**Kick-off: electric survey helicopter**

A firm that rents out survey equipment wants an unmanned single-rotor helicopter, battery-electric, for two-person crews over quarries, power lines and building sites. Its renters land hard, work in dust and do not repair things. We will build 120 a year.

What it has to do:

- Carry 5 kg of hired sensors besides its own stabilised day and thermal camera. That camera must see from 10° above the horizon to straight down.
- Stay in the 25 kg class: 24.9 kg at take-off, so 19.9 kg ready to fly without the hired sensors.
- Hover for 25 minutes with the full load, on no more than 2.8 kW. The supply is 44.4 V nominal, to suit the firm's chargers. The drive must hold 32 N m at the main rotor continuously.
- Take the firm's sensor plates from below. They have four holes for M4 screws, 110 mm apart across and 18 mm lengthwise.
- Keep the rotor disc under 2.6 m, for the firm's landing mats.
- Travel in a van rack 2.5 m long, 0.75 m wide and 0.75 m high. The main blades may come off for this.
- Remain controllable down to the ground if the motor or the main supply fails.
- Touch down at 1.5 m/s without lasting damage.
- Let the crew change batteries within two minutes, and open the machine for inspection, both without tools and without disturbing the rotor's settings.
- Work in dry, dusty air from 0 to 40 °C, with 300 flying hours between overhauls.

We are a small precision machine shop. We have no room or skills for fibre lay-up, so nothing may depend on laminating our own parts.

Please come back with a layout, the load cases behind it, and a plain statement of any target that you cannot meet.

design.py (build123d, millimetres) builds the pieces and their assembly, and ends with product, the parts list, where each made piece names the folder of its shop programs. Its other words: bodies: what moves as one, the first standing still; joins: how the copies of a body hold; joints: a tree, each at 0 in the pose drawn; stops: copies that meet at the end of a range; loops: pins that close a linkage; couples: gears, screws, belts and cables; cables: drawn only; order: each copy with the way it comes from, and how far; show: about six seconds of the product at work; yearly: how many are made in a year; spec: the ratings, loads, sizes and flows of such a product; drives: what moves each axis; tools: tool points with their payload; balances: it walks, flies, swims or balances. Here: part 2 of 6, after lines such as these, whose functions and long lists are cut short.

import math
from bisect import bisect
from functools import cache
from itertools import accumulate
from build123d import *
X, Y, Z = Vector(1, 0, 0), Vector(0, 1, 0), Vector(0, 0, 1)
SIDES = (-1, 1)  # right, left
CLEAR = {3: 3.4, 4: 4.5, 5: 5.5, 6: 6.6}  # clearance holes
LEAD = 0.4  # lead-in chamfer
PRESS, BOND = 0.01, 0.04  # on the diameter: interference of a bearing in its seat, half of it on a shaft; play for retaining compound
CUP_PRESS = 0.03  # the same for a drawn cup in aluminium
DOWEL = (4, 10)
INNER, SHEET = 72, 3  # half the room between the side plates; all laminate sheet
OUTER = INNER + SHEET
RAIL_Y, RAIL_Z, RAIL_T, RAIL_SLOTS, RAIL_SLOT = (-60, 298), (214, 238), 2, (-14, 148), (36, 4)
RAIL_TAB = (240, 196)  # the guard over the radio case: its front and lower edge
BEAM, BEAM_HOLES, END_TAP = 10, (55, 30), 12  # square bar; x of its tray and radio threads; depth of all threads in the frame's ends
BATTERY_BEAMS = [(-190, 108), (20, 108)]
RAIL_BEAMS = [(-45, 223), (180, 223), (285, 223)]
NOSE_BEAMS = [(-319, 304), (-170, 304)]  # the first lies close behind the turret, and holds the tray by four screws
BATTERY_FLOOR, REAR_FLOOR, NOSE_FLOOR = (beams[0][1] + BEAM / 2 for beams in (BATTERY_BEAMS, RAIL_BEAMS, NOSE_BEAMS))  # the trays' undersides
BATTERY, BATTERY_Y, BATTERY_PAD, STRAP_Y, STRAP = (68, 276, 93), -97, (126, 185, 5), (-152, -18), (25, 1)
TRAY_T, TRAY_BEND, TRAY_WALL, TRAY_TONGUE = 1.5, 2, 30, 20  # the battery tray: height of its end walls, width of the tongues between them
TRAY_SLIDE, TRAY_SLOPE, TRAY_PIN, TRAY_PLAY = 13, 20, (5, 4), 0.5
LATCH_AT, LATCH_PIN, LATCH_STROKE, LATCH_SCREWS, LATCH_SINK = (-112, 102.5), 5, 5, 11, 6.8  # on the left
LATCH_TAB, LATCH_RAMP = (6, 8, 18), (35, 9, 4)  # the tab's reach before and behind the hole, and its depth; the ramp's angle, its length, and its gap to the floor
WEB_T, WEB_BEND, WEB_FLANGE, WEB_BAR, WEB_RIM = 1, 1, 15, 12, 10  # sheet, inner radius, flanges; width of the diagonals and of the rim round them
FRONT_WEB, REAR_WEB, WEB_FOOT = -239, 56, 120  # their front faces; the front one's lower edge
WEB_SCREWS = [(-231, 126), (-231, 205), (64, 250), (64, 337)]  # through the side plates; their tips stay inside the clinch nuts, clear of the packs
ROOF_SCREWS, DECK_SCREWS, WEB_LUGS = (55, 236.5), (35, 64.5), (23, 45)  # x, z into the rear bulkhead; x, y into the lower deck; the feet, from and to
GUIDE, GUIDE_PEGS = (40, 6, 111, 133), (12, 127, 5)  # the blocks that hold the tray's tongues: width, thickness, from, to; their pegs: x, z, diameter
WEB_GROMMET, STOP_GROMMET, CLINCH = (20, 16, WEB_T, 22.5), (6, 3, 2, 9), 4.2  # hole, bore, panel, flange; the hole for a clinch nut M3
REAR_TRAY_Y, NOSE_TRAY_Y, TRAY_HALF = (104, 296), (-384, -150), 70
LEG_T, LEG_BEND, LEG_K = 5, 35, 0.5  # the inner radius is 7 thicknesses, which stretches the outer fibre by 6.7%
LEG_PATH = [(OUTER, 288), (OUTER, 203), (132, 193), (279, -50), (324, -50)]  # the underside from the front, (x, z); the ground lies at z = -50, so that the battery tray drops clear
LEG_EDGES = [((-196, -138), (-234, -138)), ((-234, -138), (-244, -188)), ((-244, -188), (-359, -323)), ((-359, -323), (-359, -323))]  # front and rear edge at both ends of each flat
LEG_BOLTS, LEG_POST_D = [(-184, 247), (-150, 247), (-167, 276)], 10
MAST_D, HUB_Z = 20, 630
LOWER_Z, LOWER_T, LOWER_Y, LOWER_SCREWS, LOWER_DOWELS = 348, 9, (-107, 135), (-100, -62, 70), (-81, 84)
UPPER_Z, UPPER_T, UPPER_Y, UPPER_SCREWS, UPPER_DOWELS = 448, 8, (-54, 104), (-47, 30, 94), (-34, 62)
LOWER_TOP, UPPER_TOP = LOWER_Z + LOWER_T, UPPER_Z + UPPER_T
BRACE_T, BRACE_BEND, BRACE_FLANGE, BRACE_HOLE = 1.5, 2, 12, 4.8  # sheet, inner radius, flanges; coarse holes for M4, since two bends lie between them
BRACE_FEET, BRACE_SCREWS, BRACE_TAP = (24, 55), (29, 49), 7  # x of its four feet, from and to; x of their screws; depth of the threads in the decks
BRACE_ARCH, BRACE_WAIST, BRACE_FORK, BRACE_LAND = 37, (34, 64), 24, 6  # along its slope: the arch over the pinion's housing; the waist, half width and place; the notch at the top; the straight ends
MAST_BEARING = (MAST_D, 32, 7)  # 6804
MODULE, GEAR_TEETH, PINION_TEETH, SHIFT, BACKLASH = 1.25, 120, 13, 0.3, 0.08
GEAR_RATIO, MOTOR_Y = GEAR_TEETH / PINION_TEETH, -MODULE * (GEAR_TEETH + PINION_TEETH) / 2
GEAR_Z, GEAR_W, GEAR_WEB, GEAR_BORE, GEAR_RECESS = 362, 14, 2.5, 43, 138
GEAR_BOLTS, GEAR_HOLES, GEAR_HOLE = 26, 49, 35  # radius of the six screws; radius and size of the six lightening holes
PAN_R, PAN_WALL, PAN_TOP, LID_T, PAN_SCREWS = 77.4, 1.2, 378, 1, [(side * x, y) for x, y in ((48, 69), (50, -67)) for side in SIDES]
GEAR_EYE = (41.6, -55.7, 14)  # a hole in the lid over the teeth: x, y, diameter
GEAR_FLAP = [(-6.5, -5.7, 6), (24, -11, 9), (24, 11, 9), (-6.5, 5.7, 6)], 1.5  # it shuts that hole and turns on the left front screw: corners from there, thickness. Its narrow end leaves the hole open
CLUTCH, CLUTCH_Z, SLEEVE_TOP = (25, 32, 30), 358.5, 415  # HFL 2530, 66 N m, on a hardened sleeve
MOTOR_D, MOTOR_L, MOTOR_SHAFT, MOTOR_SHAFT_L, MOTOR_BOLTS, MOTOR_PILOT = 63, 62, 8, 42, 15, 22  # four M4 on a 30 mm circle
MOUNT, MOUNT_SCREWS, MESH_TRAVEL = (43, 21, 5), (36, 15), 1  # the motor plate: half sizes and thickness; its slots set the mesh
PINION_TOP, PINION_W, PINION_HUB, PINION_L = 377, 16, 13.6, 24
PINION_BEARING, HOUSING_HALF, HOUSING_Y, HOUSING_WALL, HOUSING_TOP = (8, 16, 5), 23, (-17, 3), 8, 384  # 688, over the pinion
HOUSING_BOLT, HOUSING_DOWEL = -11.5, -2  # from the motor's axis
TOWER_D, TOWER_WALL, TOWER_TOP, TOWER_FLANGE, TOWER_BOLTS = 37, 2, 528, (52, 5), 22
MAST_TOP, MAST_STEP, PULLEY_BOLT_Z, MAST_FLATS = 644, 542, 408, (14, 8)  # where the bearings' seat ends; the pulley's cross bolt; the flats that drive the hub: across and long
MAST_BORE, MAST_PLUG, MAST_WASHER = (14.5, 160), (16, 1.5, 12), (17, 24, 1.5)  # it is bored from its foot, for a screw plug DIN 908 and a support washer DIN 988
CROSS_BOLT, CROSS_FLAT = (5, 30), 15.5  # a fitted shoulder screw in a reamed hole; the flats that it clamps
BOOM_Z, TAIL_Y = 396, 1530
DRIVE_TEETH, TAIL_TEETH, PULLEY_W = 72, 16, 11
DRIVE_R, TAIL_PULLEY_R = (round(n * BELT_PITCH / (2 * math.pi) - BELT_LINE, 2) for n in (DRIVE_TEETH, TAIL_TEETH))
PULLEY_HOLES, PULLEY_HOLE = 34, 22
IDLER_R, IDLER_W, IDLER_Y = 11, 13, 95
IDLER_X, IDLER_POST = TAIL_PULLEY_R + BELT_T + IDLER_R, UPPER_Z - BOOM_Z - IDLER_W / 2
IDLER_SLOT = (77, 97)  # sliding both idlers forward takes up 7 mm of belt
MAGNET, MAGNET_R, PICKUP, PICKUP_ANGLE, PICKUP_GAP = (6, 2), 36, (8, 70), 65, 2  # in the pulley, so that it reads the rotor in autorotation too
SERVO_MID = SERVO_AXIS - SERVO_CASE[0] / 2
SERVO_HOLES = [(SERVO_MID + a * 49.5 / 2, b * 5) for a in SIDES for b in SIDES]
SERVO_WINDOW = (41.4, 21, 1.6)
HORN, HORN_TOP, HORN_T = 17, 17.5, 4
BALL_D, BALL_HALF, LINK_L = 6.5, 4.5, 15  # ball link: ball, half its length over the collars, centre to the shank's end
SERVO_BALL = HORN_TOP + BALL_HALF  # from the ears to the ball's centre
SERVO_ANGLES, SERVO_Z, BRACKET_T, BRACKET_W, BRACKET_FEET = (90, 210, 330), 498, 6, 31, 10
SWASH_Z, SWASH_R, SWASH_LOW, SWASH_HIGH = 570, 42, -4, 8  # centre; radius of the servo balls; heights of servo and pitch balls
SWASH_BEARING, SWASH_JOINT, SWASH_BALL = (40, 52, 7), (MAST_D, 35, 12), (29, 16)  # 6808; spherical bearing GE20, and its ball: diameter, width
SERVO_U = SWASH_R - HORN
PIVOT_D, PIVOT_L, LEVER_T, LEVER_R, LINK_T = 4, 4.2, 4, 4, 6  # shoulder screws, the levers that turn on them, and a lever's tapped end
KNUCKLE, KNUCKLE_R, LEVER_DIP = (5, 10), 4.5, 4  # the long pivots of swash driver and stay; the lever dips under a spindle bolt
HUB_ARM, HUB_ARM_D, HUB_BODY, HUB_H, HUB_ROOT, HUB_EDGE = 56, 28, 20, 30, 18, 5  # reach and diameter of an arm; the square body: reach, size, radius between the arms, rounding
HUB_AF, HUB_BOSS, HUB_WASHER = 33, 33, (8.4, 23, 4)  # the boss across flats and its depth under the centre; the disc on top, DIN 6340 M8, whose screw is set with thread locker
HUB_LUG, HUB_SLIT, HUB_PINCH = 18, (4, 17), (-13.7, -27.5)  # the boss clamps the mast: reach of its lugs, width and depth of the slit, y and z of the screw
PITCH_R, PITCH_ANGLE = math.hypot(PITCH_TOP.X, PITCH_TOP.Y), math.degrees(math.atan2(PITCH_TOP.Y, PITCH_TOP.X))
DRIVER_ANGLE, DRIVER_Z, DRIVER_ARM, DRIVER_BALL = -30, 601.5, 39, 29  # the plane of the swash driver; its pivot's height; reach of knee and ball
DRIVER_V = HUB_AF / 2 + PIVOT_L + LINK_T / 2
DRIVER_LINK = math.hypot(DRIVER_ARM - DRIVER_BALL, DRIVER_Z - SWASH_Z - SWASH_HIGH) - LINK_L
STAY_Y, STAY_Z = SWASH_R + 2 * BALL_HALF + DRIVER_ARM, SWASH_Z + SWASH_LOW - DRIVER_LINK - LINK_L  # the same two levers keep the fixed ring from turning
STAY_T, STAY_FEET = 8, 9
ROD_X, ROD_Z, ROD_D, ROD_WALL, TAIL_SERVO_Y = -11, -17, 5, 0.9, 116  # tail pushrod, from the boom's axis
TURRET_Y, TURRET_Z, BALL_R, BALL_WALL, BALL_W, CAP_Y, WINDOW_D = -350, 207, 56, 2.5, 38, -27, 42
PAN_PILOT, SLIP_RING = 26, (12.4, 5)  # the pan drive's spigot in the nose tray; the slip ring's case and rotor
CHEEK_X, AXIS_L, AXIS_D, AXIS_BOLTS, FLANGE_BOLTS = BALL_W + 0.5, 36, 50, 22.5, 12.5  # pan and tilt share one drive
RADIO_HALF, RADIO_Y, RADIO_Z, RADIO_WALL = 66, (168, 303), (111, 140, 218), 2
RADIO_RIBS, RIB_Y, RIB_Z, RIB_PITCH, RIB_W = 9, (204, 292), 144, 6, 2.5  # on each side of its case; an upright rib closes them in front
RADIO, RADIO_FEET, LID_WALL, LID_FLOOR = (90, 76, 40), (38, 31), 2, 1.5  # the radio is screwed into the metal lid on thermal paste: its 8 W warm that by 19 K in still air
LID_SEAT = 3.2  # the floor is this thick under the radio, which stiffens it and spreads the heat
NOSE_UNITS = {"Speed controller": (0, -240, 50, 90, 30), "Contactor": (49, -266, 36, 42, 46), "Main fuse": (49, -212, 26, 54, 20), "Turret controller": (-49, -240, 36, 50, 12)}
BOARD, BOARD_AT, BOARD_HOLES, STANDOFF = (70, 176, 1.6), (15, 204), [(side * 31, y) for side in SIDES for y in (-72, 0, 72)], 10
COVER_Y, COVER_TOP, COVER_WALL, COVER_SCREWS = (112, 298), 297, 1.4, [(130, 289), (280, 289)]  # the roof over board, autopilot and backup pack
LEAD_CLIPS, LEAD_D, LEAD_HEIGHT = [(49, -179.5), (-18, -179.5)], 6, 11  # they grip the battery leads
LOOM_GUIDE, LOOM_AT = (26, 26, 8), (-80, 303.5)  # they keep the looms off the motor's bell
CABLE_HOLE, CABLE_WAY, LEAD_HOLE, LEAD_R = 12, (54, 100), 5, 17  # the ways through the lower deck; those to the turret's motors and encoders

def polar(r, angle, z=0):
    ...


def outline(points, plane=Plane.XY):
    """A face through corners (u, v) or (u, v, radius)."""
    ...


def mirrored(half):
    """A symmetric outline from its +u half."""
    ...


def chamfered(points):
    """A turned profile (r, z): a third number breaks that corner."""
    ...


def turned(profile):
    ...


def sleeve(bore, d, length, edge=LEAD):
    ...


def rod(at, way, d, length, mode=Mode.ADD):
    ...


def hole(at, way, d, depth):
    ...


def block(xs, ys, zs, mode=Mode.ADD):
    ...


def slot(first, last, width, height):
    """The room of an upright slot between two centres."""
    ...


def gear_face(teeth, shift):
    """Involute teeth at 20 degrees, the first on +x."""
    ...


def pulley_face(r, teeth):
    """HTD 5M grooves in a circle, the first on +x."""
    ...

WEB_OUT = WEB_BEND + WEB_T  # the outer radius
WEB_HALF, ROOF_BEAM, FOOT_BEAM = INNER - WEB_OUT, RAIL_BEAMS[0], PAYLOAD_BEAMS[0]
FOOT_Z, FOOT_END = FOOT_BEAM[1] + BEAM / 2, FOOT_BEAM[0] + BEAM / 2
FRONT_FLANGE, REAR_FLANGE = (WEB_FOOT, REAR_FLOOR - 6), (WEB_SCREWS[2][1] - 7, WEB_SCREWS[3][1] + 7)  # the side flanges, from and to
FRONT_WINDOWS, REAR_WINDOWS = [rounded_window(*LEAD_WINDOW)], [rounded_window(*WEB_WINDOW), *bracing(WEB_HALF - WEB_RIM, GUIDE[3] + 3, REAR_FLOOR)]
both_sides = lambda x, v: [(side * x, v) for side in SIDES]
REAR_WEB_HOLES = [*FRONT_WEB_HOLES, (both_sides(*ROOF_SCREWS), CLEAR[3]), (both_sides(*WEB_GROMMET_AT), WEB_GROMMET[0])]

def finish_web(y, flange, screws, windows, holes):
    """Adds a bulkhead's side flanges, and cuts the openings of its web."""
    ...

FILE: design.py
@cache
def make_rear_bulkhead():
    y, t, (inner, outer), top = REAR_WEB, WEB_T, WEB_LUGS, LOWER_Z
    side_view = [(FOOT_END, FOOT_Z), (FOOT_END, FOOT_Z + t), (y + t, FOOT_Z + t, WEB_BEND), (y + t, top - t, WEB_BEND), (y + WEB_FLANGE, top - t), (y + WEB_FLANGE, top), (y, top, WEB_OUT), (y, FOOT_Z, WEB_OUT)]
    with BuildPart() as bulkhead:
        extrude(outline(side_view, Plane.YZ), outer, both=True)
        block((-inner, inner), (y, FOOT_END), (FOOT_Z, WEB_FOOT), Mode.SUBTRACT)
        block((-WEB_HALF, WEB_HALF), (y, y + t), (WEB_FOOT, REAR_FLANGE[1]))
        finish_web(y, REAR_FLANGE, WEB_SCREWS[2:], REAR_WINDOWS, REAR_WEB_HOLES)
        for x, v in tray_screws([FOOT_BEAM], BEAM_HOLES[1]):
            hole((x, v, FOOT_Z), Z, CLEAR[4], t)
        for x, v in both_sides(*DECK_SCREWS):
            hole((x, v, top), -Z, CLEAR[4], t)
    return bulkhead.part


@cache
def make_tray_guide():  # y points away from the bulkhead
    width, thick, low, high = GUIDE
    half = TRAY_TONGUE / 2 + 0.15
    with BuildPart() as guide:
        extrude(outline([(width / 2, low, 2), (width / 2, high, 3), (-width / 2, high, 3), (-width / 2, low, 2), (-half - 1.5, low), (-half, low + 1.5), (-half, WEB_FOOT), (half, WEB_FOOT), (half, low + 1.5), (half + 1.5, low)], Plane.XZ), thick, dir=Y)
        for x, z in both_sides(*GUIDE_PEGS[:2]):
            rod((x, 0, z), -Y, GUIDE_PEGS[2], WEB_T - 0.1)
    return guide.part


def rail_face():
    with BuildSketch() as rail:
        add(outline([(RAIL_Y[0], RAIL_Z[0], 2), (RAIL_TAB[0], RAIL_Z[0], 2), (*RAIL_TAB, 2), (RAIL_Y[1], RAIL_TAB[1], 2), (RAIL_Y[1], RAIL_Z[1], 2), (RAIL_Y[0] + 8, RAIL_Z[1], 2)]))
        with Locations(*RAIL_BEAMS):
            Circle(CLEAR[4] / 2, mode=Mode.SUBTRACT)
        with Locations(*[(y, RAIL_BEAMS[0][1]) for y in RAIL_SLOTS]):
            SlotOverall(*RAIL_SLOT, mode=Mode.SUBTRACT)
    return rail.sketch


@cache
def make_rail():
    face = rail_face()
    with BuildPart() as rail:
        extrude(face, RAIL_T, dir=Z)
    return rail.part


def beam(half, holes):
    with BuildPart() as bar:
        Box(2 * half, BEAM, BEAM)
        for side in SIDES:
            hole((side * half, 0, 0), -side * X, 4, END_TAP)
            for x in holes:
                hole((side * x, 0, BEAM / 2), -Z, 4, BEAM)
    return bar.part


@cache
def make_cross_beam():
    return beam(INNER, BEAM_HOLES)


@cache
def make_battery_beam():
    return beam(INNER - TRAY_PLAY, BEAM_HOLES[:1])


LEG_POST = chamfered([(0, 0), (LEG_POST_D / 2, 0, LEAD), (LEG_POST_D / 2, 2 * INNER, LEAD), (0, 2 * INNER)])
LEG_POST_TAP = 16


@cache
def make_leg_post():
    with BuildPart() as post:
        turned(LEG_POST)
        hole((0, 0, 0), Z, 5, LEG_POST_TAP)
        hole((0, 0, 2 * INNER), -Z, 5, LEG_POST_TAP)
    return post.part


def leg_flats():
    """Each flat of the left leg: start and end of its underside, its direction, and angle (+ toward the upper side) and radius of the bend after it."""
    corners = [Vector(x, 0, z) for x, z in LEG_PATH]
    ways = [(b - a).normalized() for a, b in zip(corners, corners[1:])]
    bends = [math.degrees(math.atan2(-a.cross(b).Y, a.dot(b))) for a, b in zip(ways, ways[1:])]
    back = [0, *((LEG_BEND + LEG_T * (bend > 0)) * math.tan(math.radians(abs(bend)) / 2) for bend in bends), 0]
    return [(corners[k] + way * back[k], corners[k + 1] - way * back[k + 1], way, (*bends, 0)[k], LEG_BEND) for k, way in enumerate(ways)]


def leg(side):
    with BuildPart() as strut:
        for (start, end, way, bend, r), (first, last) in zip(leg_flats(), LEG_EDGES):
            up, length = way.cross(Y), (end - start).length
            extrude(outline([(0, first[0]), (length, last[0]), (length, last[1]), (0, first[1])], Plane(start, way, up)), LEG_T, dir=up)
            if bend:
                edge = Face(Wire.make_polygon([end + Y * last[0], end + Y * last[1], end + Y * last[1] + up * LEG_T, end + Y * last[0] + up * LEG_T]))
                revolve(edge, Axis(end + up * (r + LEG_T if bend > 0 else -r), Y * (-1 if bend > 0 else 1)), abs(bend))
        for y, z in LEG_BOLTS:
            hole((OUTER, y, z), X, CLEAR[5], LEG_T)
        if side < 0:
            mirror(about=Plane.YZ, mode=Mode.REPLACE)
    return strut.part


@cache
def make_left_leg():
    return leg(1)


@cache
def make_right_leg():
    return leg(-1)


def unit_screws(unit):
    x, y, width, length, height = unit
    return [(x, y + side * (length / 2 - 7)) for side in SIDES]


def tray_screws(beams, x=BEAM_HOLES[0]):
    return [(side * x, y) for y, z in beams for side in SIDES]


def tray(corners, holes, windows=()):
    with BuildPart() as plate:
        extrude(outline(corners), SHEET, dir=Z)
        for window in windows:
            extrude(outline(window), SHEET, dir=Z, mode=Mode.SUBTRACT)
        for places, d in holes:
            for x, y in places:
                hole((x, y, 0), Z, d, SHEET)
    return plate.part


FLOOR_HALF, FLOOR_Y = BATTERY[0] - 4, [BATTERY_Y + side * (BATTERY[1] / 2 + TRAY_PLAY) for side in SIDES]  # the battery tray's half width, and the insides of its walls
TRAY_WINDOWS = [[(s * 8, a, 6), (s * 46, a, 6), (s * 46, b, 6), (s * 8, b, 6)] for s in SIDES for a, b in ((-226, -200), (-134, -90), (-80, -36))]
TONGUE_Y, TAB_X = (FRONT_WEB - GUIDE[1] + 0.5, REAR_WEB + WEB_T + GUIDE[1] - 0.5), INNER - 1  # the tongues' tips; the tab's outer face
TONGUES = mirrored([(TRAY_TONGUE / 2 - 1.5, TONGUE_Y[0]), (TRAY_TONGUE / 2, TONGUE_Y[0] + 2), (TRAY_TONGUE / 2, TONGUE_Y[1] - 2), (TRAY_TONGUE / 2 - 1.5, TONGUE_Y[1])])
TONGUE_GAP, TONGUE_ROOTS = TRAY_TONGUE / 2 + TRAY_T, (FLOOR_Y[0] + TRAY_BEND + 1, FLOOR_Y[1] - TRAY_BEND - 1)  # the reliefs between tongues and walls
TAB_Y = (LATCH_AT[0] - LATCH_TAB[0], LATCH_AT[0] + LATCH_TAB[1])


def latch_ramp():
    """From above: the lip that is bent inward from the front edge of the tray's tab."""
    centre, way = Vector(TAB_X - TRAY_T - TRAY_BEND, TAB_Y[0]), polar(LATCH_RAMP[1], -90 - LATCH_RAMP[0])
    inner, outer = (Edge.make_three_point_arc(*(centre + polar(r, -LATCH_RAMP[0] * k / 2) for k in range(3))) for r in (TRAY_BEND, TRAY_BEND + TRAY_T))
    corners = [inner @ 1, inner @ 1 + way, outer @ 1 + way, outer @ 1]
    return Face(Wire([inner, *(Edge.make_line(a, b) for a, b in zip(corners, corners[1:])), outer, Edge.make_line(outer @ 0, inner @ 0)]))


@cache
def make_battery_tray():
    (front, rear), t, r, depth, ramp = FLOOR_Y, TRAY_T, TRAY_BEND, LATCH_TAB[2], latch_ramp()
    side_view = [(front - t, TRAY_WALL), (front - t, 0, r + t), (rear + t, 0, r + t), (rear + t, TRAY_WALL), (rear, TRAY_WALL), (rear, t, r), (front, t, r), (front, TRAY_WALL)]
    tab = [(FLOOR_HALF - 1, t), (TAB_X, t, r + t), (TAB_X, -depth), (TAB_X - t, -depth), (TAB_X - t, 0, r), (FLOOR_HALF - 1, 0)]
    with BuildPart() as pan:
        extrude(outline(side_view, Plane.YZ), FLOOR_HALF, both=True)
        for ends in zip(TONGUE_ROOTS, TONGUE_Y):
            block((-TONGUE_GAP, TONGUE_GAP), ends, (0, TRAY_WALL), Mode.SUBTRACT)
        extrude(outline(TONGUES), t, dir=Z)
        extrude(outline(tab, Plane.XZ.offset(-TAB_Y[0])), TAB_Y[1] - TAB_Y[0], dir=Y)
        extrude(Pos(0, 0, -depth) * ramp, depth - LATCH_RAMP[2], dir=Z)
        hole((TAB_X, LATCH_AT[0], LATCH_AT[1] - BATTERY_FLOOR), -X, LATCH_PIN + 1, t)
        for window in TRAY_WINDOWS:
            extrude(outline(window), t, dir=Z, mode=Mode.SUBTRACT)
        for x, y in tray_screws(BATTERY_BEAMS):
            hole((x, y, 0), Z, CLEAR[4], t)
    return pan.part


BOARD_SCREWS = [(BOARD_AT[0] + x, BOARD_AT[1] + y) for x, y in BOARD_HOLES]


@cache
def make_rear_tray():
    corners = mirrored([(TRAY_HALF, REAR_TRAY_Y[0], 6), (TRAY_HALF, REAR_TRAY_Y[1], 4)])
    return tray(corners, [(tray_screws(RAIL_BEAMS[1:]), CLEAR[4]), (BOARD_SCREWS, CLEAR[3])], [[(-8, 192, 6), (38, 192, 6), (38, 270, 6), (-8, 270, 6)]])


HOUSING_SCREWS = [polar(AXIS_BOLTS, angle) for angle in (90, 210, 330)]
FLANGE_SCREWS = [polar(FLANGE_BOLTS, angle) for angle in (60, 180, 300)]  # the yoke's cable way runs out between two of them
NOSE_SCREWS = [*tray_screws(NOSE_BEAMS), *tray_screws(NOSE_BEAMS[:1], BEAM_HOLES[1])]


@cache
def make_nose_tray():
    corners = mirrored([(32, NOSE_TRAY_Y[0], 12), (TRAY_HALF, -325, 12), (TRAY_HALF, NOSE_TRAY_Y[1], 6)])
    small = [*((p.X, TURRET_Y + p.Y) for p in HOUSING_SCREWS), *(p for unit in NOSE_UNITS.values() for p in unit_screws(unit)), *LEAD_CLIPS]
    return tray(corners, [(NOSE_SCREWS, CLEAR[4]), (small, CLEAR[3]), ([(0, TURRET_Y)], PAN_PILOT + 0.1), ([(side * LEAD_R, TURRET_Y) for side in SIDES], LEAD_HOLE)],
                [mirrored([(18, -270, 6), (18, -210, 6)])])  # air reaches the speed controller's base


@cache
def make_lead_clip():
    with BuildPart() as clip:
        extrude(outline(mirrored([(5, 0), (5, LEAD_HEIGHT + 4, 2)]), Plane.XZ), 4, both=True)
        hole((0, -4, LEAD_HEIGHT), Y, LEAD_D, 8)
        extrude(outline(mirrored([(2.3, LEAD_HEIGHT), (2.3, LEAD_HEIGHT + 2.5), (3.1, LEAD_HEIGHT + 4)]), Plane.XZ), 4, both=True, mode=Mode.SUBTRACT)
        hole((0, 0, 0), Z, 2.3, 7)
    return clip.part


@cache
def make_loom_guide():
    width, height, length = LOOM_GUIDE
    with BuildPart() as guide:
        extrude(outline(mirrored([(width / 2, 0), (width / 2, height, 4)]), Plane.XZ), length / 2, both=True)
        block((-width / 2, width / 2), (-length, length), (0, 2))
        extrude(outline(mirrored([(width / 2 - 2, 2), (width / 2 - 2, height - 2, 2)]), Plane.XZ), length, both=True, mode=Mode.SUBTRACT)
        block((-1, 1), (-length, length), (height / 2, height), Mode.SUBTRACT)
    return guide.part


@cache
def make_cable_bush():
    with BuildPart() as bush:
        turned(chamfered([(4.4, -LOWER_T - 1, 0.5), (CABLE_HOLE / 2 - 0.15, -LOWER_T - 1, 0.3), (CABLE_HOLE / 2 - 0.15, 0), (7.5, 0), (7.5, 1.5), (4.4, 1.5, 0.8)]))
    return bush.part


@cache
def make_avionics_cover():
    (front, rear), half, under = COVER_Y, INNER - 0.2, COVER_TOP - COVER_WALL
    with BuildPart() as cover:
        block((-half, half), COVER_Y, (REAR_FLOOR, COVER_TOP))
        block((COVER_WALL - half, half - COVER_WALL), (front, rear - COVER_WALL), (REAR_FLOOR, under), Mode.SUBTRACT)
        block((-half, half), (front, rear - COVER_WALL), (REAR_FLOOR, COVER_TOP - 14), Mode.SUBTRACT)
        for y, z in COVER_SCREWS:
            block((-half, half), (y - COVER_WALL / 2, y + COVER_WALL / 2), (under - 3, under))
            for side in SIDES:
                block((side * half, side * (half - 8)), (y - 5, y + 5), (z - 5, under))
                hole((side * half, y, z), -side * X, 5, 6.5)  # threaded insert
    return cover.part


def radio_plan(inset=0):
    half, front, rear, r = RADIO_HALF - inset, RADIO_Y[0] + inset, RADIO_Y[1] - inset, 10 - inset
    return outline(mirrored([(half, front, r), (half, rear, r)]))


LID_SCREWS = [(side * (RADIO_HALF - 7), y) for side in SIDES for y in (RADIO_Y[0] + 7, RADIO_Y[1] - 7)]
RADIO_PLUG, RADIO_JACK, ARMING_KEY = (-42, RADIO_Y[0], 174), (-50, RADIO_Y[1], 164), (RADIO_HALF, 192, 180)
STOP_LEAD, RADIO_ROOF, RADIO_AT = (36, RADIO_Y[0], 180), RADIO_Z[2] - RADIO_WALL - 0.5, Vector(0, sum(RADIO_Y) / 2, RADIO_Z[0] + LID_SEAT)
RADIO_HOLES = [Vector(a * RADIO_FEET[0], b * RADIO_FEET[1]) for a in SIDES for b in SIDES]


@cache
def make_radio_case():
    with BuildPart() as case:
        extrude(Pos(0, 0, RADIO_Z[1]) * radio_plan(), RADIO_Z[2] - RADIO_Z[1], dir=Z)
        extrude(Pos(0, 0, RADIO_Z[1]) * radio_plan(RADIO_WALL), RADIO_ROOF - RADIO_Z[1], dir=Z, mode=Mode.SUBTRACT)
        for side in SIDES:
            across = (side * (RADIO_HALF - 1), side * (RADIO_HALF + 2))
            for z in range(RIB_Z, RIB_Z + RADIO_RIBS * RIB_PITCH, RIB_PITCH):
                block(across, RIB_Y, (z, z + RIB_W))
            block(across, (RIB_Y[0], RIB_Y[0] + RIB_W), (RIB_Z, RADIO_Z[2]))
        for x, y in LID_SCREWS:
            rod((x, y, RADIO_Z[1]), Z, 11, 14)
            hole((x, y, RADIO_Z[1]), Z, 2.3, 10)
        for x, y in tray_screws(RAIL_BEAMS[1:], BEAM_HOLES[1]):
            hole((x, y, RADIO_Z[2]), -Z, CLEAR[4], 4)
        hole(RADIO_PLUG, Y, 16.4, RADIO_WALL + 0.5)
        hole(STOP_LEAD, Y, STOP_GROMMET[0], RADIO_WALL + 0.5)
        hole(RADIO_JACK, -Y, 6.7, RADIO_WALL + 0.5)
        hole(ARMING_KEY, -X, 12.4, RADIO_WALL + 0.5)
    return case.part


LID_EDGE, LID_SINK = 2, (7, RADIO_Z[1] - RADIO_Z[0] - 2.5)  # its rounded edge; the counterbores of its screws


def lid_hollow():
    """It leaves a post in each corner."""
    half, front, rear, post = RADIO_HALF - LID_WALL, RADIO_Y[0] + LID_WALL, RADIO_Y[1] - LID_WALL, 10.6
    return outline(mirrored([(half - post, front, 5.2), (half - post, front + post, 4.8), (half, front + post, 5.2), (half, rear - post, 5.2), (half - post, rear - post, 4.8), (half - post, rear, 5.2)]))


def lid_seat():
    return Pos(0, RADIO_AT.Y) * outline(mirrored([(RADIO[0] / 2, side * RADIO[1] / 2, 3) for side in SIDES]))


@cache
def make_radio_lid():
    with BuildPart() as lid:
        extrude(Pos(0, 0, RADIO_Z[0]) * radio_plan(), RADIO_Z[1] - RADIO_Z[0], dir=Z)
        fillet(lid.edges().group_by(Axis.Z)[0], LID_EDGE)
        extrude(Pos(0, 0, RADIO_Z[0] + LID_FLOOR) * lid_hollow(), RADIO_Z[1], dir=Z, mode=Mode.SUBTRACT)
        extrude(Pos(0, 0, RADIO_Z[0]) * lid_seat(), LID_SEAT, dir=Z)
        for x, y in LID_SCREWS:
            hole((x, y, RADIO_Z[0]), Z, *LID_SINK)
            hole((x, y, RADIO_Z[0]), Z, CLEAR[3], RADIO_Z[1] - RADIO_Z[0])
        for at in RADIO_HOLES:
            hole(RADIO_AT + at, -Z, CLEAR[3], LID_SEAT)
    return lid.part


@cache
def make_power_board():
    with BuildPart() as board:
        extrude(outline(mirrored([(BOARD[0] / 2, -BOARD[1] / 2), (BOARD[0] / 2, BOARD[1] / 2)])), BOARD[2], dir=Z)
        with Locations(*BOARD_HOLES):
            Hole(3.2 / 2)
    return board.part



MOTOR_SCREWS = [polar(MOTOR_BOLTS, angle) for angle in (45, 135, 225, 315)]  # from the motor's axis
MOUNT_HOLES = [(a * MOUNT_SCREWS[0], b * MOUNT_SCREWS[1]) for a in SIDES for b in SIDES]
HOUSING_BOLTS, HOUSING_DOWELS = ([(side * (HOUSING_HALF - HOUSING_WALL / 2), y) for side in SIDES] for y in (HOUSING_BOLT, HOUSING_DOWEL))
TAIL_SERVO = Pos(ROD_X - HORN, TAIL_SERVO_Y, 0) * Rot(0, 0, 90)


def deck_edges(ys, thick):
    return [(Vector(side * INNER, y, thick / 2), -side * X) for y in ys for side in SIDES]


def window(xs, ys, r=6):
    return outline([(xs[0], ys[0], r), (xs[1], ys[0], r), (xs[1], ys[1], r), (xs[0], ys[1], r)])


def brace_screws(y, z):
    return [Vector(side * x, y, z) for x in BRACE_SCREWS for side in SIDES]


@cache
def make_lower_deck():
    front, rear, notch = *LOWER_Y, HOUSING_HALF + 0.05  # the motor and its pinion slide out forward through the notch
    plan = mirrored([(notch, MOTOR_Y + MOUNT[1], 5.5), (notch, front, 1), (INNER, front, 3), (INNER, CABLE_WAY[1] + 6, 6), (44, rear, 6)])
    windows = [*(window((side * a, side * b), ys) for side in SIDES for a, b, ys in ((22, 66, (-55, -5)), (22, 66, (5, 59)), (42, 57, (front + BRACE_TAP, -73)), (43, 58, (75, 90)))),
               window((-14, 14), (-53, -22)), window((-14, 14), (22, 60)), window((-12, 38), (69, rear - 6))]
    with BuildPart() as deck:
        extrude(outline(plan), LOWER_T, dir=Z)
        for face in windows:
            extrude(face, LOWER_T, dir=Z, mode=Mode.SUBTRACT)
        with BuildSketch():
            with Locations(TAIL_SERVO * Pos(SERVO_MID, 0)):
                RectangleRounded(*SERVO_WINDOW)
        extrude(amount=LOWER_T, mode=Mode.SUBTRACT)
        hole((0, 0, 0), Z, MAST_BEARING[1] - PRESS, MAST_BEARING[2])
        for at, d in (((0, 0, 0), MAST_BEARING[1] - 4), *(((x, MOTOR_Y + y, 0), 4) for x, y in MOUNT_HOLES), *(((x, y, 0), 4) for x, y in both_sides(*DECK_SCREWS)),
                      *(((x, y, 0), 3) for x, y in PAN_SCREWS),
                      *(((TAIL_SERVO * Pos(x, y)).position, 3) for x, y in SERVO_HOLES), *(((side * CABLE_WAY[0], CABLE_WAY[1], 0), CABLE_HOLE) for side in SIDES)):
            hole(at, Z, d, LOWER_T)
        for at, way in deck_edges(LOWER_SCREWS, LOWER_T):
            hole(at, way, 4, END_TAP)
        for at, way in deck_edges(LOWER_DOWELS, LOWER_T):
            hole(at, way, DOWEL[0] - PRESS, DOWEL[1] - SHEET + 0.5)
        for at in brace_screws(front, LOWER_T / 2):
            hole(at, Y, 4, BRACE_TAP + 1)
    return deck.part


@cache
def make_motor_plate():
    slots = [slot((x, y - MESH_TRAVEL), (x, y + MESH_TRAVEL), CLEAR[4], MOUNT[2]) for x, y in MOUNT_HOLES]
    with BuildPart() as plate:
        extrude(window((-MOUNT[0], MOUNT[0]), (-MOUNT[1], MOUNT[1])), MOUNT[2], dir=Z)
        add(slots, mode=Mode.SUBTRACT)
        for places, d in (([(0, 0)], MOTOR_PILOT), (MOTOR_SCREWS, CLEAR[4]), (HOUSING_BOLTS, 4), (HOUSING_DOWELS, DOWEL[0] - PRESS)):
            for at in places:
                hole(at, Z, d, MOUNT[2])
    return plate.part


HOUSING_H, HOUSING_NOSE, CHAMBER = HOUSING_TOP - LOWER_Z, 11, HOUSING_HALF - HOUSING_WALL


def housing_plan():
    (front, rear), r = HOUSING_Y, HOUSING_NOSE
    return outline(mirrored([(HOUSING_HALF, front, 2), (HOUSING_HALF, rear, 1), (r, rear, 4.2), (r, r, 3.5)]))


def housing_chamber():
    return outline(mirrored([(CHAMBER, -CHAMBER, 4.2), (CHAMBER, 2 * HOUSING_NOSE)]))

@cache
def make_pinion_housing():
    with BuildPart() as housing:
        extrude(housing_plan(), HOUSING_H, dir=Z)
        extrude(housing_chamber(), PAN_TOP - LOWER_Z, dir=Z, mode=Mode.SUBTRACT)
        hole((0, 0, HOUSING_H), -Z, PINION_BEARING[1] - PRESS, PINION_BEARING[2])
        hole((0, 0, 0), Z, PINION_BEARING[1] - 2.5, HOUSING_H)
        for at in HOUSING_BOLTS:
            hole(at, Z, CLEAR[4], HOUSING_H)
        for at in HOUSING_DOWELS:
            hole(at, Z, DOWEL[0] + 0.02, DOWEL[1] - MOUNT[2] + 1.5)
    return housing.part


PAN_FRONT = MOTOR_Y + HOUSING_Y[1] + MESH_TRAVEL / 2  # the case ends at the pinion's housing


def case_plan():
    with BuildSketch() as plan:
        Circle(PAN_R + PAN_WALL)
        add(outline(mirrored([(HOUSING_HALF, PAN_FRONT), (HOUSING_HALF, 0)])))
        for x, y in PAN_SCREWS:
            with Locations(Rot(0, 0, math.degrees(math.atan2(y, x))) * Pos(math.hypot(x, y) - 4, 0)):
                SlotCenterToCenter(8, 7)
    return plan.sketch


@cache
def make_gear_pan():
    plan, height = case_plan(), PAN_TOP - LOWER_TOP
    with BuildPart() as pan:
        extrude(plan, height, dir=Z)
        hole((0, 0, PAN_WALL), Z, 2 * PAN_R, height)
        block((-CHAMBER, CHAMBER), (MOTOR_Y, 0), (PAN_WALL, height), Mode.SUBTRACT)
        hole((0, 0, 0), Z, GEAR_BORE + 2, height)
        hole((0, MOTOR_Y, 0), Z, PINION_HUB + 2 * MESH_TRAVEL + 1, height)
        for at in PAN_SCREWS:
            hole(at, Z, CLEAR[3], height)
    return pan.part


def lid_face():
    nose = HOUSING_NOSE + MESH_TRAVEL
    with BuildSketch() as lid:
        add(case_plan())
        Circle((GEAR_BORE + 1) / 2, mode=Mode.SUBTRACT)
        add(outline(mirrored([(CHAMBER + 1, PAN_FRONT), (nose, PAN_FRONT + 4), (nose, MOTOR_Y + nose)])), mode=Mode.SUBTRACT)
        with Locations(GEAR_EYE[:2]):
            Circle(GEAR_EYE[2] / 2, mode=Mode.SUBTRACT)
        with Locations(*PAN_SCREWS):
            Circle(CLEAR[3] / 2, mode=Mode.SUBTRACT)
    return lid.sketch


@cache
def make_gear_lid():
    face = lid_face()
    with BuildPart() as lid:
        extrude(face, LID_T, dir=Z)
    return lid.part


@cache
def make_gear_flap():
    pivot, eye = Vector(PAN_SCREWS[3]), Vector(GEAR_EYE[:2])
    with BuildPart() as flap:
        extrude(outline(GEAR_FLAP[0], Plane(pivot, eye - pivot, Z)), GEAR_FLAP[1], dir=Z)
        hole(PAN_SCREWS[3], Z, CLEAR[3], GEAR_FLAP[1])
    return flap.part


BRACKET_SCREWS = [(Rot(0, 0, angle) * Pos(SERVO_U + side * BRACKET_FEET, SERVO_BALL + BRACKET_T / 2)).position for angle in SERVO_ANGLES for side in SIDES]
STAY_X = HUB_AF / 2 - DRIVER_V  # the post's face
STAY_SCREWS = [Vector(STAY_X - STAY_T / 2, STAY_Y + side * STAY_FEET) for side in SIDES]
TOWER_SCREWS = [polar(TOWER_BOLTS, angle) for angle in range(0, 360, 60)]
IDLERS, PICKUP_AT = [Vector(side * IDLER_X, IDLER_Y) for side in SIDES], polar(MAGNET_R, PICKUP_ANGLE)


@cache
def make_upper_deck():
    windows = [*(window((side * 33, side * 62), (37, 87)) for side in SIDES), window((-62, -31), (-40, 23)), window((22, 62), (-40, -4)), window((49, 64), (3, 23)),
               window((-19, 26), (42, 69)), window((-4, 17), (76, 98))]
    slots = [slot((at.X, IDLER_SLOT[0]), (at.X, IDLER_SLOT[1]), 5.2, UPPER_T) for at in IDLERS]
    with BuildPart() as deck:
        extrude(outline(mirrored([(INNER, UPPER_Y[0], 3), (INNER, UPPER_Y[1], 3)])), UPPER_T, dir=Z)
        for face in windows:
            extrude(face, UPPER_T, dir=Z, mode=Mode.SUBTRACT)
        add(slots, mode=Mode.SUBTRACT)
        for places, d in (([(0, 0, 0)], TOWER_D), (TOWER_SCREWS, 3), (BRACKET_SCREWS + STAY_SCREWS, CLEAR[3]), ([PICKUP_AT], PICKUP[0])):
            for at in places:
                hole(at, Z, d, UPPER_T)
        for at, way in deck_edges(UPPER_SCREWS, UPPER_T):
            hole(at, way, 4, END_TAP)
        for at, way in deck_edges(UPPER_DOWELS, UPPER_T):
            hole(at, way, DOWEL[0] - PRESS, DOWEL[1] - SHEET + 0.5)
        for at in brace_screws(UPPER_Y[0], UPPER_T / 2):
            hole(at, Y, 4, BRACE_TAP + 1)
    return deck.part


BRACE_KNEES = Vector(0, LOWER_Y[0], LOWER_Z + BRACE_FLANGE), Vector(0, UPPER_Y[0], UPPER_TOP - BRACE_FLANGE)  # where the slope of its rear face meets the flanges
BRACE_SLOPE, BRACE_L = Plane(BRACE_KNEES[0], X, X.cross(BRACE_KNEES[1] - BRACE_KNEES[0])), (BRACE_KNEES[1] - BRACE_KNEES[0]).length
BRACE_ANGLE = BRACE_SLOPE.y_dir.get_angle(Z)
BRACE_HOLES = [*brace_screws(LOWER_Y[0], LOWER_Z + LOWER_T / 2), *brace_screws(UPPER_Y[0], UPPER_Z + UPPER_T / 2)]


def brace_openings():
    """The arch, the notch at the top and both sides of the waist, as (x, way up the slope)."""
    (inner, outer), top, past = BRACE_FEET, BRACE_L - BRACE_LAND, 2 * BRACE_FLANGE
    return [mirrored([(inner, -past), (inner, BRACE_ARCH, 4)]), mirrored([(0, BRACE_L - BRACE_FORK, 8), (inner, top), (inner, BRACE_L + past)]),
            *([(side * outer, BRACE_ARCH - BRACE_LAND), (side * BRACE_WAIST[0], BRACE_WAIST[1], 8), (side * outer, top), (side * INNER, BRACE_WAIST[1])] for side in SIDES)]


@cache
def make_deck_brace():
    (low, high), t, r = BRACE_KNEES, BRACE_T, BRACE_BEND
    rise = t * math.tan(math.radians(BRACE_ANGLE) / 2)
    side_view = [(low.Y, LOWER_Z), (low.Y, low.Z, r), (high.Y, high.Z, r + t), (high.Y, UPPER_TOP), (high.Y - t, UPPER_TOP), (high.Y - t, high.Z + rise, r), (low.Y - t, low.Z + rise, r + t), (low.Y - t, LOWER_Z)]
    with BuildPart() as brace:
        extrude(outline(side_view, Plane.YZ), BRACE_FEET[1], both=True)
        for corners in brace_openings():
            extrude(outline(corners, BRACE_SLOPE), BRACE_FLANGE, both=True, mode=Mode.SUBTRACT)
        for at in BRACE_HOLES:
            hole(at, -Y, BRACE_HOLE, t)
    return brace.part


TOWER_Z = UPPER_Z - TOWER_FLANGE[1]
TOWER_L, SEAT_R, SEAT_L = TOWER_TOP - TOWER_Z, (MAST_BEARING[1] - PRESS) / 2, MAST_BEARING[2]
TOWER_BORE, TOWER_LIP = TOWER_D / 2 - TOWER_WALL, TOWER_L - SEAT_L
TOWER = chamfered([(TOWER_BORE, 0, LEAD), (TOWER_FLANGE[0] / 2, 0, LEAD), (TOWER_FLANGE[0] / 2, TOWER_FLANGE[1], LEAD), (TOWER_D / 2 - 0.02, TOWER_FLANGE[1]), (TOWER_D / 2 - 0.02, TOWER_L, LEAD),
                   (SEAT_R, TOWER_L, LEAD), (SEAT_R, TOWER_LIP), (SEAT_R - 2, TOWER_LIP), (SEAT_R - 2, TOWER_LIP - 3), (TOWER_BORE, TOWER_LIP - 3)])


@cache
def make_mast_tower():
    with BuildPart() as tower:
        turned(TOWER)
        for at in TOWER_SCREWS:
            hole(at, Z, CLEAR[3], TOWER_FLANGE[1])
    return tower.part


# The mast slips through its bearings (g5), and draws out upward once foot plug and pulley bolt are out. Above them it is ground smaller (f6), for the swashplate's ball to slide.
# It has no cross hole where the head bends it: flats at its very top drive the hub.
MAST_L, MAST_TAP, MAST_SEAT, MAST_GROUND = MAST_TOP - LOWER_Z, 16, MAST_STEP - LOWER_Z, (MAST_D - 0.01, MAST_D - 0.03)
MAST = chamfered([(MAST_BORE[0] / 2, 0), (MAST_GROUND[0] / 2, 0, LEAD), (MAST_GROUND[0] / 2, MAST_SEAT), (MAST_GROUND[1] / 2, MAST_SEAT), (MAST_GROUND[1] / 2, MAST_L, 1), (0, MAST_L),
                  (0, MAST_BORE[1] + 0.3 * MAST_BORE[0]), (MAST_BORE[0] / 2, MAST_BORE[1])])


@cache
def make_mast():
    with BuildPart() as mast:
        turned(MAST)
        hole((0, 0, 0), Z, MAST_PLUG[0], MAST_TAP)
        hole((0, 0, MAST_L), -Z, 8, MAST_TAP)
        hole((0, -MAST_D, PULLEY_BOLT_Z - LOWER_Z), Y, CROSS_BOLT[0], 2 * MAST_D)
        for side in SIDES:
            block((side * MAST_FLATS[0] / 2, side * MAST_D), (-MAST_D, MAST_D), (MAST_L - MAST_FLATS[1], MAST_L), Mode.SUBTRACT)
    return mast.part


RING_R, SLIP = 11.8, MAST_D / 2 + 0.025  # a face that bears on a mast bearing's inner ring; the radius of a bore that slips on the mast
SPACER_L = CLUTCH_Z - LOWER_Z - SEAT_L  # the gear rests on its flange
MAST_SPACER = chamfered([(SLIP, 0, 0.2), (RING_R, 0, 0.2), (RING_R, SPACER_L - 1), (CLUTCH[1] / 2, SPACER_L - 1), (CLUTCH[1] / 2, SPACER_L), (SLIP, SPACER_L)])
COLLAR = chamfered([(SLIP, 0, 0.3), (RING_R, 0), (RING_R, 1), (SLIP + 5.5, 1, LEAD), (SLIP + 5.5, 9, LEAD), (SLIP, 9, 0.3)])


@cache
def make_mast_spacer():
    with BuildPart() as spacer:
        turned(MAST_SPACER)
    return spacer.part


@cache
def make_mast_collar():
    with BuildPart() as collar:
        turned(COLLAR)
        hole((0, 0, 5), X, 4, MAST_D)
    return collar.part


GEAR_TIP, PINION_TIP = MODULE * (GEAR_TEETH / 2 + 1 - SHIFT), MODULE * (PINION_TEETH / 2 + 1 + SHIFT)
GEAR_BLANK = [(GEAR_BORE / 2, 0), (GEAR_TIP, 0), (GEAR_TIP, GEAR_W), (GEAR_RECESS / 2, GEAR_W), (GEAR_RECESS / 2, GEAR_WEB + 1), (GEAR_RECESS / 2 - 1, GEAR_WEB), (GEAR_BORE / 2, GEAR_WEB)]
GEAR_SCREWS = [polar(GEAR_BOLTS, angle) for angle in range(0, 360, 60)]


@cache
def make_main_gear():
    with BuildPart() as gear:
        turned(GEAR_BLANK)
        extrude(Face(Wire.make_circle(GEAR_TIP + 1), [gear_face(GEAR_TEETH, -SHIFT).outer_wire()]), GEAR_W, dir=Z, mode=Mode.SUBTRACT)
        with PolarLocations(GEAR_HOLES, 6, 30):
            Hole(GEAR_HOLE / 2)
        with PolarLocations(GEAR_BOLTS, 6):
            Hole(CLEAR[4] / 2)
    return gear.part


def pinion_profile(stock=0):
    bore = MOTOR_SHAFT / 2 - stock
    return chamfered([(bore, 0, 0.3 + stock), (PINION_TIP, 0), (PINION_TIP, PINION_W), (PINION_HUB / 2, PINION_W), (PINION_HUB / 2, PINION_L, LEAD), (bore, PINION_L, 0.3 + stock)])


@cache
def make_pinion():
    with BuildPart() as pinion:
        turned(pinion_profile())
        extrude(Face(Wire.make_circle(PINION_TIP + 1), [gear_face(PINION_TEETH, SHIFT).outer_wire()]), PINION_W, dir=Z, mode=Mode.SUBTRACT)
        hole((0, 0, PINION_L - 4), X, 3, PINION_HUB)
    return pinion.part


HUB_FLANGE, CLUTCH_SEAT = (GEAR_Z + GEAR_WEB - CLUTCH_Z, GEAR_Z + GEAR_WEB - CLUTCH_Z + 6), (CLUTCH[1] - CUP_PRESS) / 2
GEAR_HUB = chamfered([(CLUTCH_SEAT, 0, LEAD), (GEAR_BORE / 2 - 0.03, 0, LEAD), (GEAR_BORE / 2 - 0.03, HUB_FLANGE[0]), (30.5, HUB_FLANGE[0], LEAD), (30.5, HUB_FLANGE[1], LEAD),
                      (GEAR_BORE / 2, HUB_FLANGE[1]), (GEAR_BORE / 2, CLUTCH[2], LEAD), (CLUTCH_SEAT, CLUTCH[2], LEAD)])


@cache
def make_gear_hub():
    with BuildPart() as hub:
        turned(GEAR_HUB)
        for at in GEAR_SCREWS:
            hole(at, Z, 4, CLUTCH[2])
    return hub.part


PULLEY_Z = CLUTCH_Z + CLUTCH[2] + 0.5
SLEEVE_L, SLEEVE_GROUND = SLEEVE_TOP - CLUTCH_Z, (MAST_D + 0.01, CLUTCH[0] - 0.01)  # bore, raceway


def sleeve_profile(stock=0):
    return sleeve(SLEEVE_GROUND[0] - 2 * stock, SLEEVE_GROUND[1] + 2 * stock, SLEEVE_L, LEAD + stock)


@cache
def make_clutch_sleeve():  # the pulley's bolt carries its torque into the mast
    with BuildPart() as race:
        turned(sleeve_profile())
        hole((-MAST_D, 0, PULLEY_BOLT_Z - CLUTCH_Z), X, CROSS_BOLT[0], 2 * MAST_D)
    return race.part


TEETH_Z = (BOOM_Z - PULLEY_W / 2 - PULLEY_Z, BOOM_Z + PULLEY_W / 2 - PULLEY_Z)
PULLEY_BOSS, PULLEY_BORE = (17, SLEEVE_TOP - PULLEY_Z), CLUTCH[0] + 0.02
DRIVE_PULLEY = chamfered([(PULLEY_BORE / 2, 0, 0.3), (DRIVE_R + 2.5, 0, 0.3), (DRIVE_R + 2.5, TEETH_Z[0], 0.3), (DRIVE_R + 0.3, TEETH_Z[0]), (DRIVE_R + 0.3, TEETH_Z[1]),
                          (PULLEY_BOSS[0], TEETH_Z[1]), (*PULLEY_BOSS, LEAD), (PULLEY_BORE / 2, PULLEY_BOSS[1], 0.3)])
PULLEY_POCKET = (PULLEY_BOSS[0] + 1, DRIVE_R - 5, 9.5)  # inner and outer radius, depth
PULLEY_WEB, MAGNET_AT = TEETH_Z[1] - PULLEY_POCKET[2], polar(MAGNET_R, 30)


@cache
def make_drive_pulley():
    grooves = Face(Wire.make_circle(DRIVE_R + 1), [pulley_face(DRIVE_R, DRIVE_TEETH).outer_wire()])
    with BuildPart() as pulley:
        turned(DRIVE_PULLEY)
        extrude(Pos(0, 0, TEETH_Z[0]) * grooves, PULLEY_W, dir=Z, mode=Mode.SUBTRACT)
        with BuildSketch(Plane.XY.offset(TEETH_Z[1])):
            Circle(PULLEY_POCKET[1])
            Circle(PULLEY_POCKET[0], mode=Mode.SUBTRACT)
        extrude(amount=-PULLEY_POCKET[2], mode=Mode.SUBTRACT)
        with PolarLocations(PULLEY_HOLES, 6):
            Hole(PULLEY_HOLE / 2)
        hole(MAGNET_AT + Z * PULLEY_WEB, -Z, MAGNET[0] + 0.1, MAGNET[1])
        for side in SIDES:
            block((side * CROSS_FLAT, side * 20), (-9, 9), (TEETH_Z[1], PULLEY_BOSS[1]), Mode.SUBTRACT)
        hole((-MAST_D, 0, PULLEY_BOLT_Z - PULLEY_Z), X, CROSS_BOLT[0], 2 * MAST_D)
    return pulley.part


IDLER_POST_PROFILE, IDLER_TAP = chamfered([(0, 0), (4, 0), (4, 1), (6, 3), (6, IDLER_POST, LEAD), (0, IDLER_POST)]), 13


@cache
def make_idler_post():
    with BuildPart() as post:
        turned(IDLER_POST_PROFILE)
        hole((0, 0, 0), Z, 5, IDLER_TAP)
        hole((0, 0, IDLER_POST), -Z, 5, IDLER_TAP)
    return post.part


# ---------------------------------------------------------------- swashplate and head

BRACKET_FOOT = UPPER_TOP - SERVO_Z


@cache
def make_servo_bracket():  # in the servo's own frame
    with BuildPart() as bracket:
        extrude(outline([(BRACKET_FOOT, -BRACKET_W / 2), (19.5, -BRACKET_W / 2, 4), (19.5, BRACKET_W / 2, 4), (BRACKET_FOOT, BRACKET_W / 2)]), BRACKET_T, dir=-Z)
        with BuildSketch():
            with Locations((SERVO_MID, 0)):
                RectangleRounded(*SERVO_WINDOW)
        extrude(amount=-BRACKET_T, mode=Mode.SUBTRACT)
        for x, y in SERVO_HOLES:
            hole((x, y, 0), -Z, 3, BRACKET_T)
        for side in SIDES:
            hole((BRACKET_FOOT, side * BRACKET_FEET, -BRACKET_T / 2), X, 3, 8.5)
    return bracket.part


@cache
def make_stay_post():
    with BuildPart() as post:
        extrude(outline(mirrored([(14, 0), (14, 20, 20), (6, STAY_Z - UPPER_TOP + 6, 4)])), STAY_T, dir=Z)
        hole((0, STAY_Z - UPPER_TOP, 0), Z, 4, STAY_T)
        for side in SIDES:
            hole((side * STAY_FEET, 0, STAY_T / 2), Y, 3, 11)
    return post.part


def star(core, arms, half, angles, root):
    """A disc with straight arms; the corners between them have the radius root."""
    with BuildSketch() as face:
        Circle(core)
        for angle in angles:
            with Locations(Rot(0, 0, angle) * Pos(arms / 2, 0)):
                Rectangle(arms, 2 * half)
        fillet([v for v in face.vertices() if abs(math.hypot(v.X, v.Y) - core) < 0.01 and min(abs(abs(Vector(v).dot(polar(1, a + 90))) - half) for a in angles) < 0.01], root)
    return face.sketch


BALL_TAP = 8  # depth of the thread for a ball's screw
FIXED_Z, SWASH_BEARING_Z = (SWASH_LOW - 4, SWASH_LOW + 5), SWASH_LOW - 4
FIXED_R, KEEPER_LOBE = 29, 3.6
SWASH_CLIP, SWASH_KEEPERS = (38.8, 43.4, 1.5), [polar(FIXED_R, angle + 60) for angle in SERVO_ANGLES]  # a snap ring locks the bearing's inner ring, three washers its outer one


def fixed_ring_plan():
    arms = star(FIXED_R, SWASH_R - BALL_HALF, 4, SERVO_ANGLES, 4.5)
    with BuildSketch() as plan:
        add(arms)
        with Locations(*SWASH_KEEPERS):
            Circle(KEEPER_LOBE)
        fillet([v for v in plan.vertices() if abs(math.hypot(v.X, v.Y) - FIXED_R) < 0.01 and any((Vector(v) - at).length < KEEPER_LOBE + 0.01 for at in SWASH_KEEPERS)], 4.5)
    return plan.sketch


@cache
def make_swash_fixed_ring():
    face = fixed_ring_plan()
    with BuildPart() as ring:
        extrude(Pos(0, 0, FIXED_Z[0]) * face, FIXED_Z[1] - FIXED_Z[0], dir=Z)
        hole((0, 0, FIXED_Z[0]), Z, SWASH_BEARING[1] + BOND, SWASH_BEARING[2])
        hole((0, 0, FIXED_Z[0]), Z, SWASH_BEARING[1] - 3, 10)
        for angle in SERVO_ANGLES:
            hole(polar(SWASH_R - BALL_HALF, angle, SWASH_LOW), polar(-1, angle), 3, BALL_TAP)
        for at in SWASH_KEEPERS:
            hole(at + Z * FIXED_Z[0], Z, 3, FIXED_Z[1] - FIXED_Z[0])
    return ring.part


SWASH_SHOULDER, SWASH_TOP = SWASH_BEARING_Z + SWASH_BEARING[2], SWASH_HIGH + 4
SWASH_JOURNAL, SWASH_SEAT = (SWASH_BEARING[0] - BOND) / 2, (SWASH_JOINT[1] + BOND) / 2
SWASH_GROOVE = SWASH_BEARING_Z - SWASH_CLIP[2] - 0.1
SWASH_BORE, SWASH_LAND, SWASH_CORE = SWASH_SEAT - 1.5, SWASH_JOURNAL + 1.5, 22
TURNING_RING = chamfered([(SWASH_BORE, SWASH_GROOVE - 1.6), (SWASH_JOURNAL, SWASH_GROOVE - 1.6, LEAD), (SWASH_JOURNAL, SWASH_GROOVE), (SWASH_CLIP[0] / 2, SWASH_GROOVE), (SWASH_CLIP[0] / 2, SWASH_BEARING_Z),
                          (SWASH_JOURNAL, SWASH_BEARING_Z), (SWASH_JOURNAL, SWASH_SHOULDER), (SWASH_LAND, SWASH_SHOULDER), (SWASH_LAND, SWASH_HIGH - 4), (38, SWASH_HIGH - 4),
                          (38, SWASH_TOP), (SWASH_SEAT, SWASH_TOP, LEAD), (SWASH_SEAT, -SWASH_JOINT[2] / 2), (SWASH_BORE, -SWASH_JOINT[2] / 2)])
PITCH_ANGLES = [PITCH_ANGLE + 120 * k for k in range(3)]
DRIVER = Rot(0, 0, DRIVER_ANGLE)


@cache
def make_swash_turning_ring():  # in the first blade's frame
    face = star(SWASH_CORE, PITCH_R - BALL_HALF, 4, PITCH_ANGLES, 3.5)
    lug = DRIVER * outline([(10, DRIVER_V - BALL_HALF - 7), (DRIVER_BALL + 4, DRIVER_V - BALL_HALF - 7, 2), (DRIVER_BALL + 4, DRIVER_V - BALL_HALF, 2), (0, DRIVER_V - BALL_HALF)])
    plan = (face + lug).face()
    plan = plan.fillet_2d(3.2, [v for v in plan.vertices() if lug.distance_to(v) < 0.01 and face.distance_to(v) < 0.01])
    with BuildPart() as ring:
        turned(TURNING_RING)
        extrude(Pos(0, 0, SWASH_HIGH - 4) * (Face(Wire.make_circle(40)) - plan), 8, dir=Z, mode=Mode.SUBTRACT)
        for angle in PITCH_ANGLES:
            hole(polar(PITCH_R - BALL_HALF, angle, SWASH_HIGH), polar(-1, angle), 3, BALL_TAP)
        hole((DRIVER * Pos(DRIVER_BALL, DRIVER_V - BALL_HALF, SWASH_HIGH)).position, polar(-1, DRIVER_ANGLE + 90), 3, 7)
    return ring.part


KNUCKLE_L = KNUCKLE[1] - 0.2


@cache
def make_driver_arm():
    with BuildPart() as arm:
        with BuildSketch():
            SlotArc(Edge.make_three_point_arc((0, 0), (DRIVER_ARM / 2, LEVER_DIP), (DRIVER_ARM, 0)), 2 * KNUCKLE_R)
        extrude(amount=LEVER_T)
        rod((0, 0, 0), Z, 2 * KNUCKLE_R, KNUCKLE_L)
        hole((0, 0, 0), Z, KNUCKLE[0], KNUCKLE_L)
        hole((DRIVER_ARM, 0, 0), Z, 4, LEVER_T)
    return arm.part


@cache
def make_driver_link():
    with BuildPart() as link:
        with BuildSketch():
            Circle(KNUCKLE_R)
            Rectangle(DRIVER_LINK, 2 * KNUCKLE_R, align=(Align.MIN, Align.CENTER))
        extrude(amount=LINK_T)
        rod((0, 0, 0), Z, 2 * KNUCKLE_R, KNUCKLE_L)
        hole((0, 0, 0), Z, KNUCKLE[0], KNUCKLE_L)
        hole((DRIVER_LINK, 0, LINK_T / 2), -X, 3, 4.5)
    return link.part


ARM_ANGLES = (0, 120, 240)


def hub_plan(reach):
    tips = [polar(reach, angle) + polar(side * HUB_H / 2, angle + 90) for angle in ARM_ANGLES for side in SIDES]
    roots = [polar(HUB_H / math.sqrt(3), angle + 60) for angle in ARM_ANGLES]
    return outline([corner for k in range(3) for corner in (tuple(tips[2 * k])[:2], tuple(tips[2 * k + 1])[:2], (roots[k].X, roots[k].Y, HUB_ROOT))])


HUB_BORE, HUB_CROWN = MAST_GROUND[1] + 0.02, MAST_TOP - MAST_FLATS[1] - HUB_Z  # the crown lies on the mast's shoulders
BOSS_SHOULDER = (HUB_AF - HUB_H / 2) / math.sqrt(3)
BOSS_PLAN = [(HUB_H / 2, -HUB_LUG, 1), (HUB_H / 2, BOSS_SHOULDER, 4), (0, HUB_AF / math.sqrt(3), 8), (-HUB_H / 2, BOSS_SHOULDER, 4),
             (-HUB_H / 2, (HUB_H / 2 - 2 * HUB_BODY) / math.sqrt(3), 1), (HUB_LUG * math.sqrt(3) - 2 * HUB_BODY, -HUB_LUG, 1)]  # one corner ends flush with the body under the third arm
DRIVE_WINDOW = [(side * (MAST_FLATS[0] + 0.04) / 2, end * (MAST_D + 0.2) / 2, 2.6) for side, end in ((-1, -1), (1, -1), (1, 1), (-1, 1))]
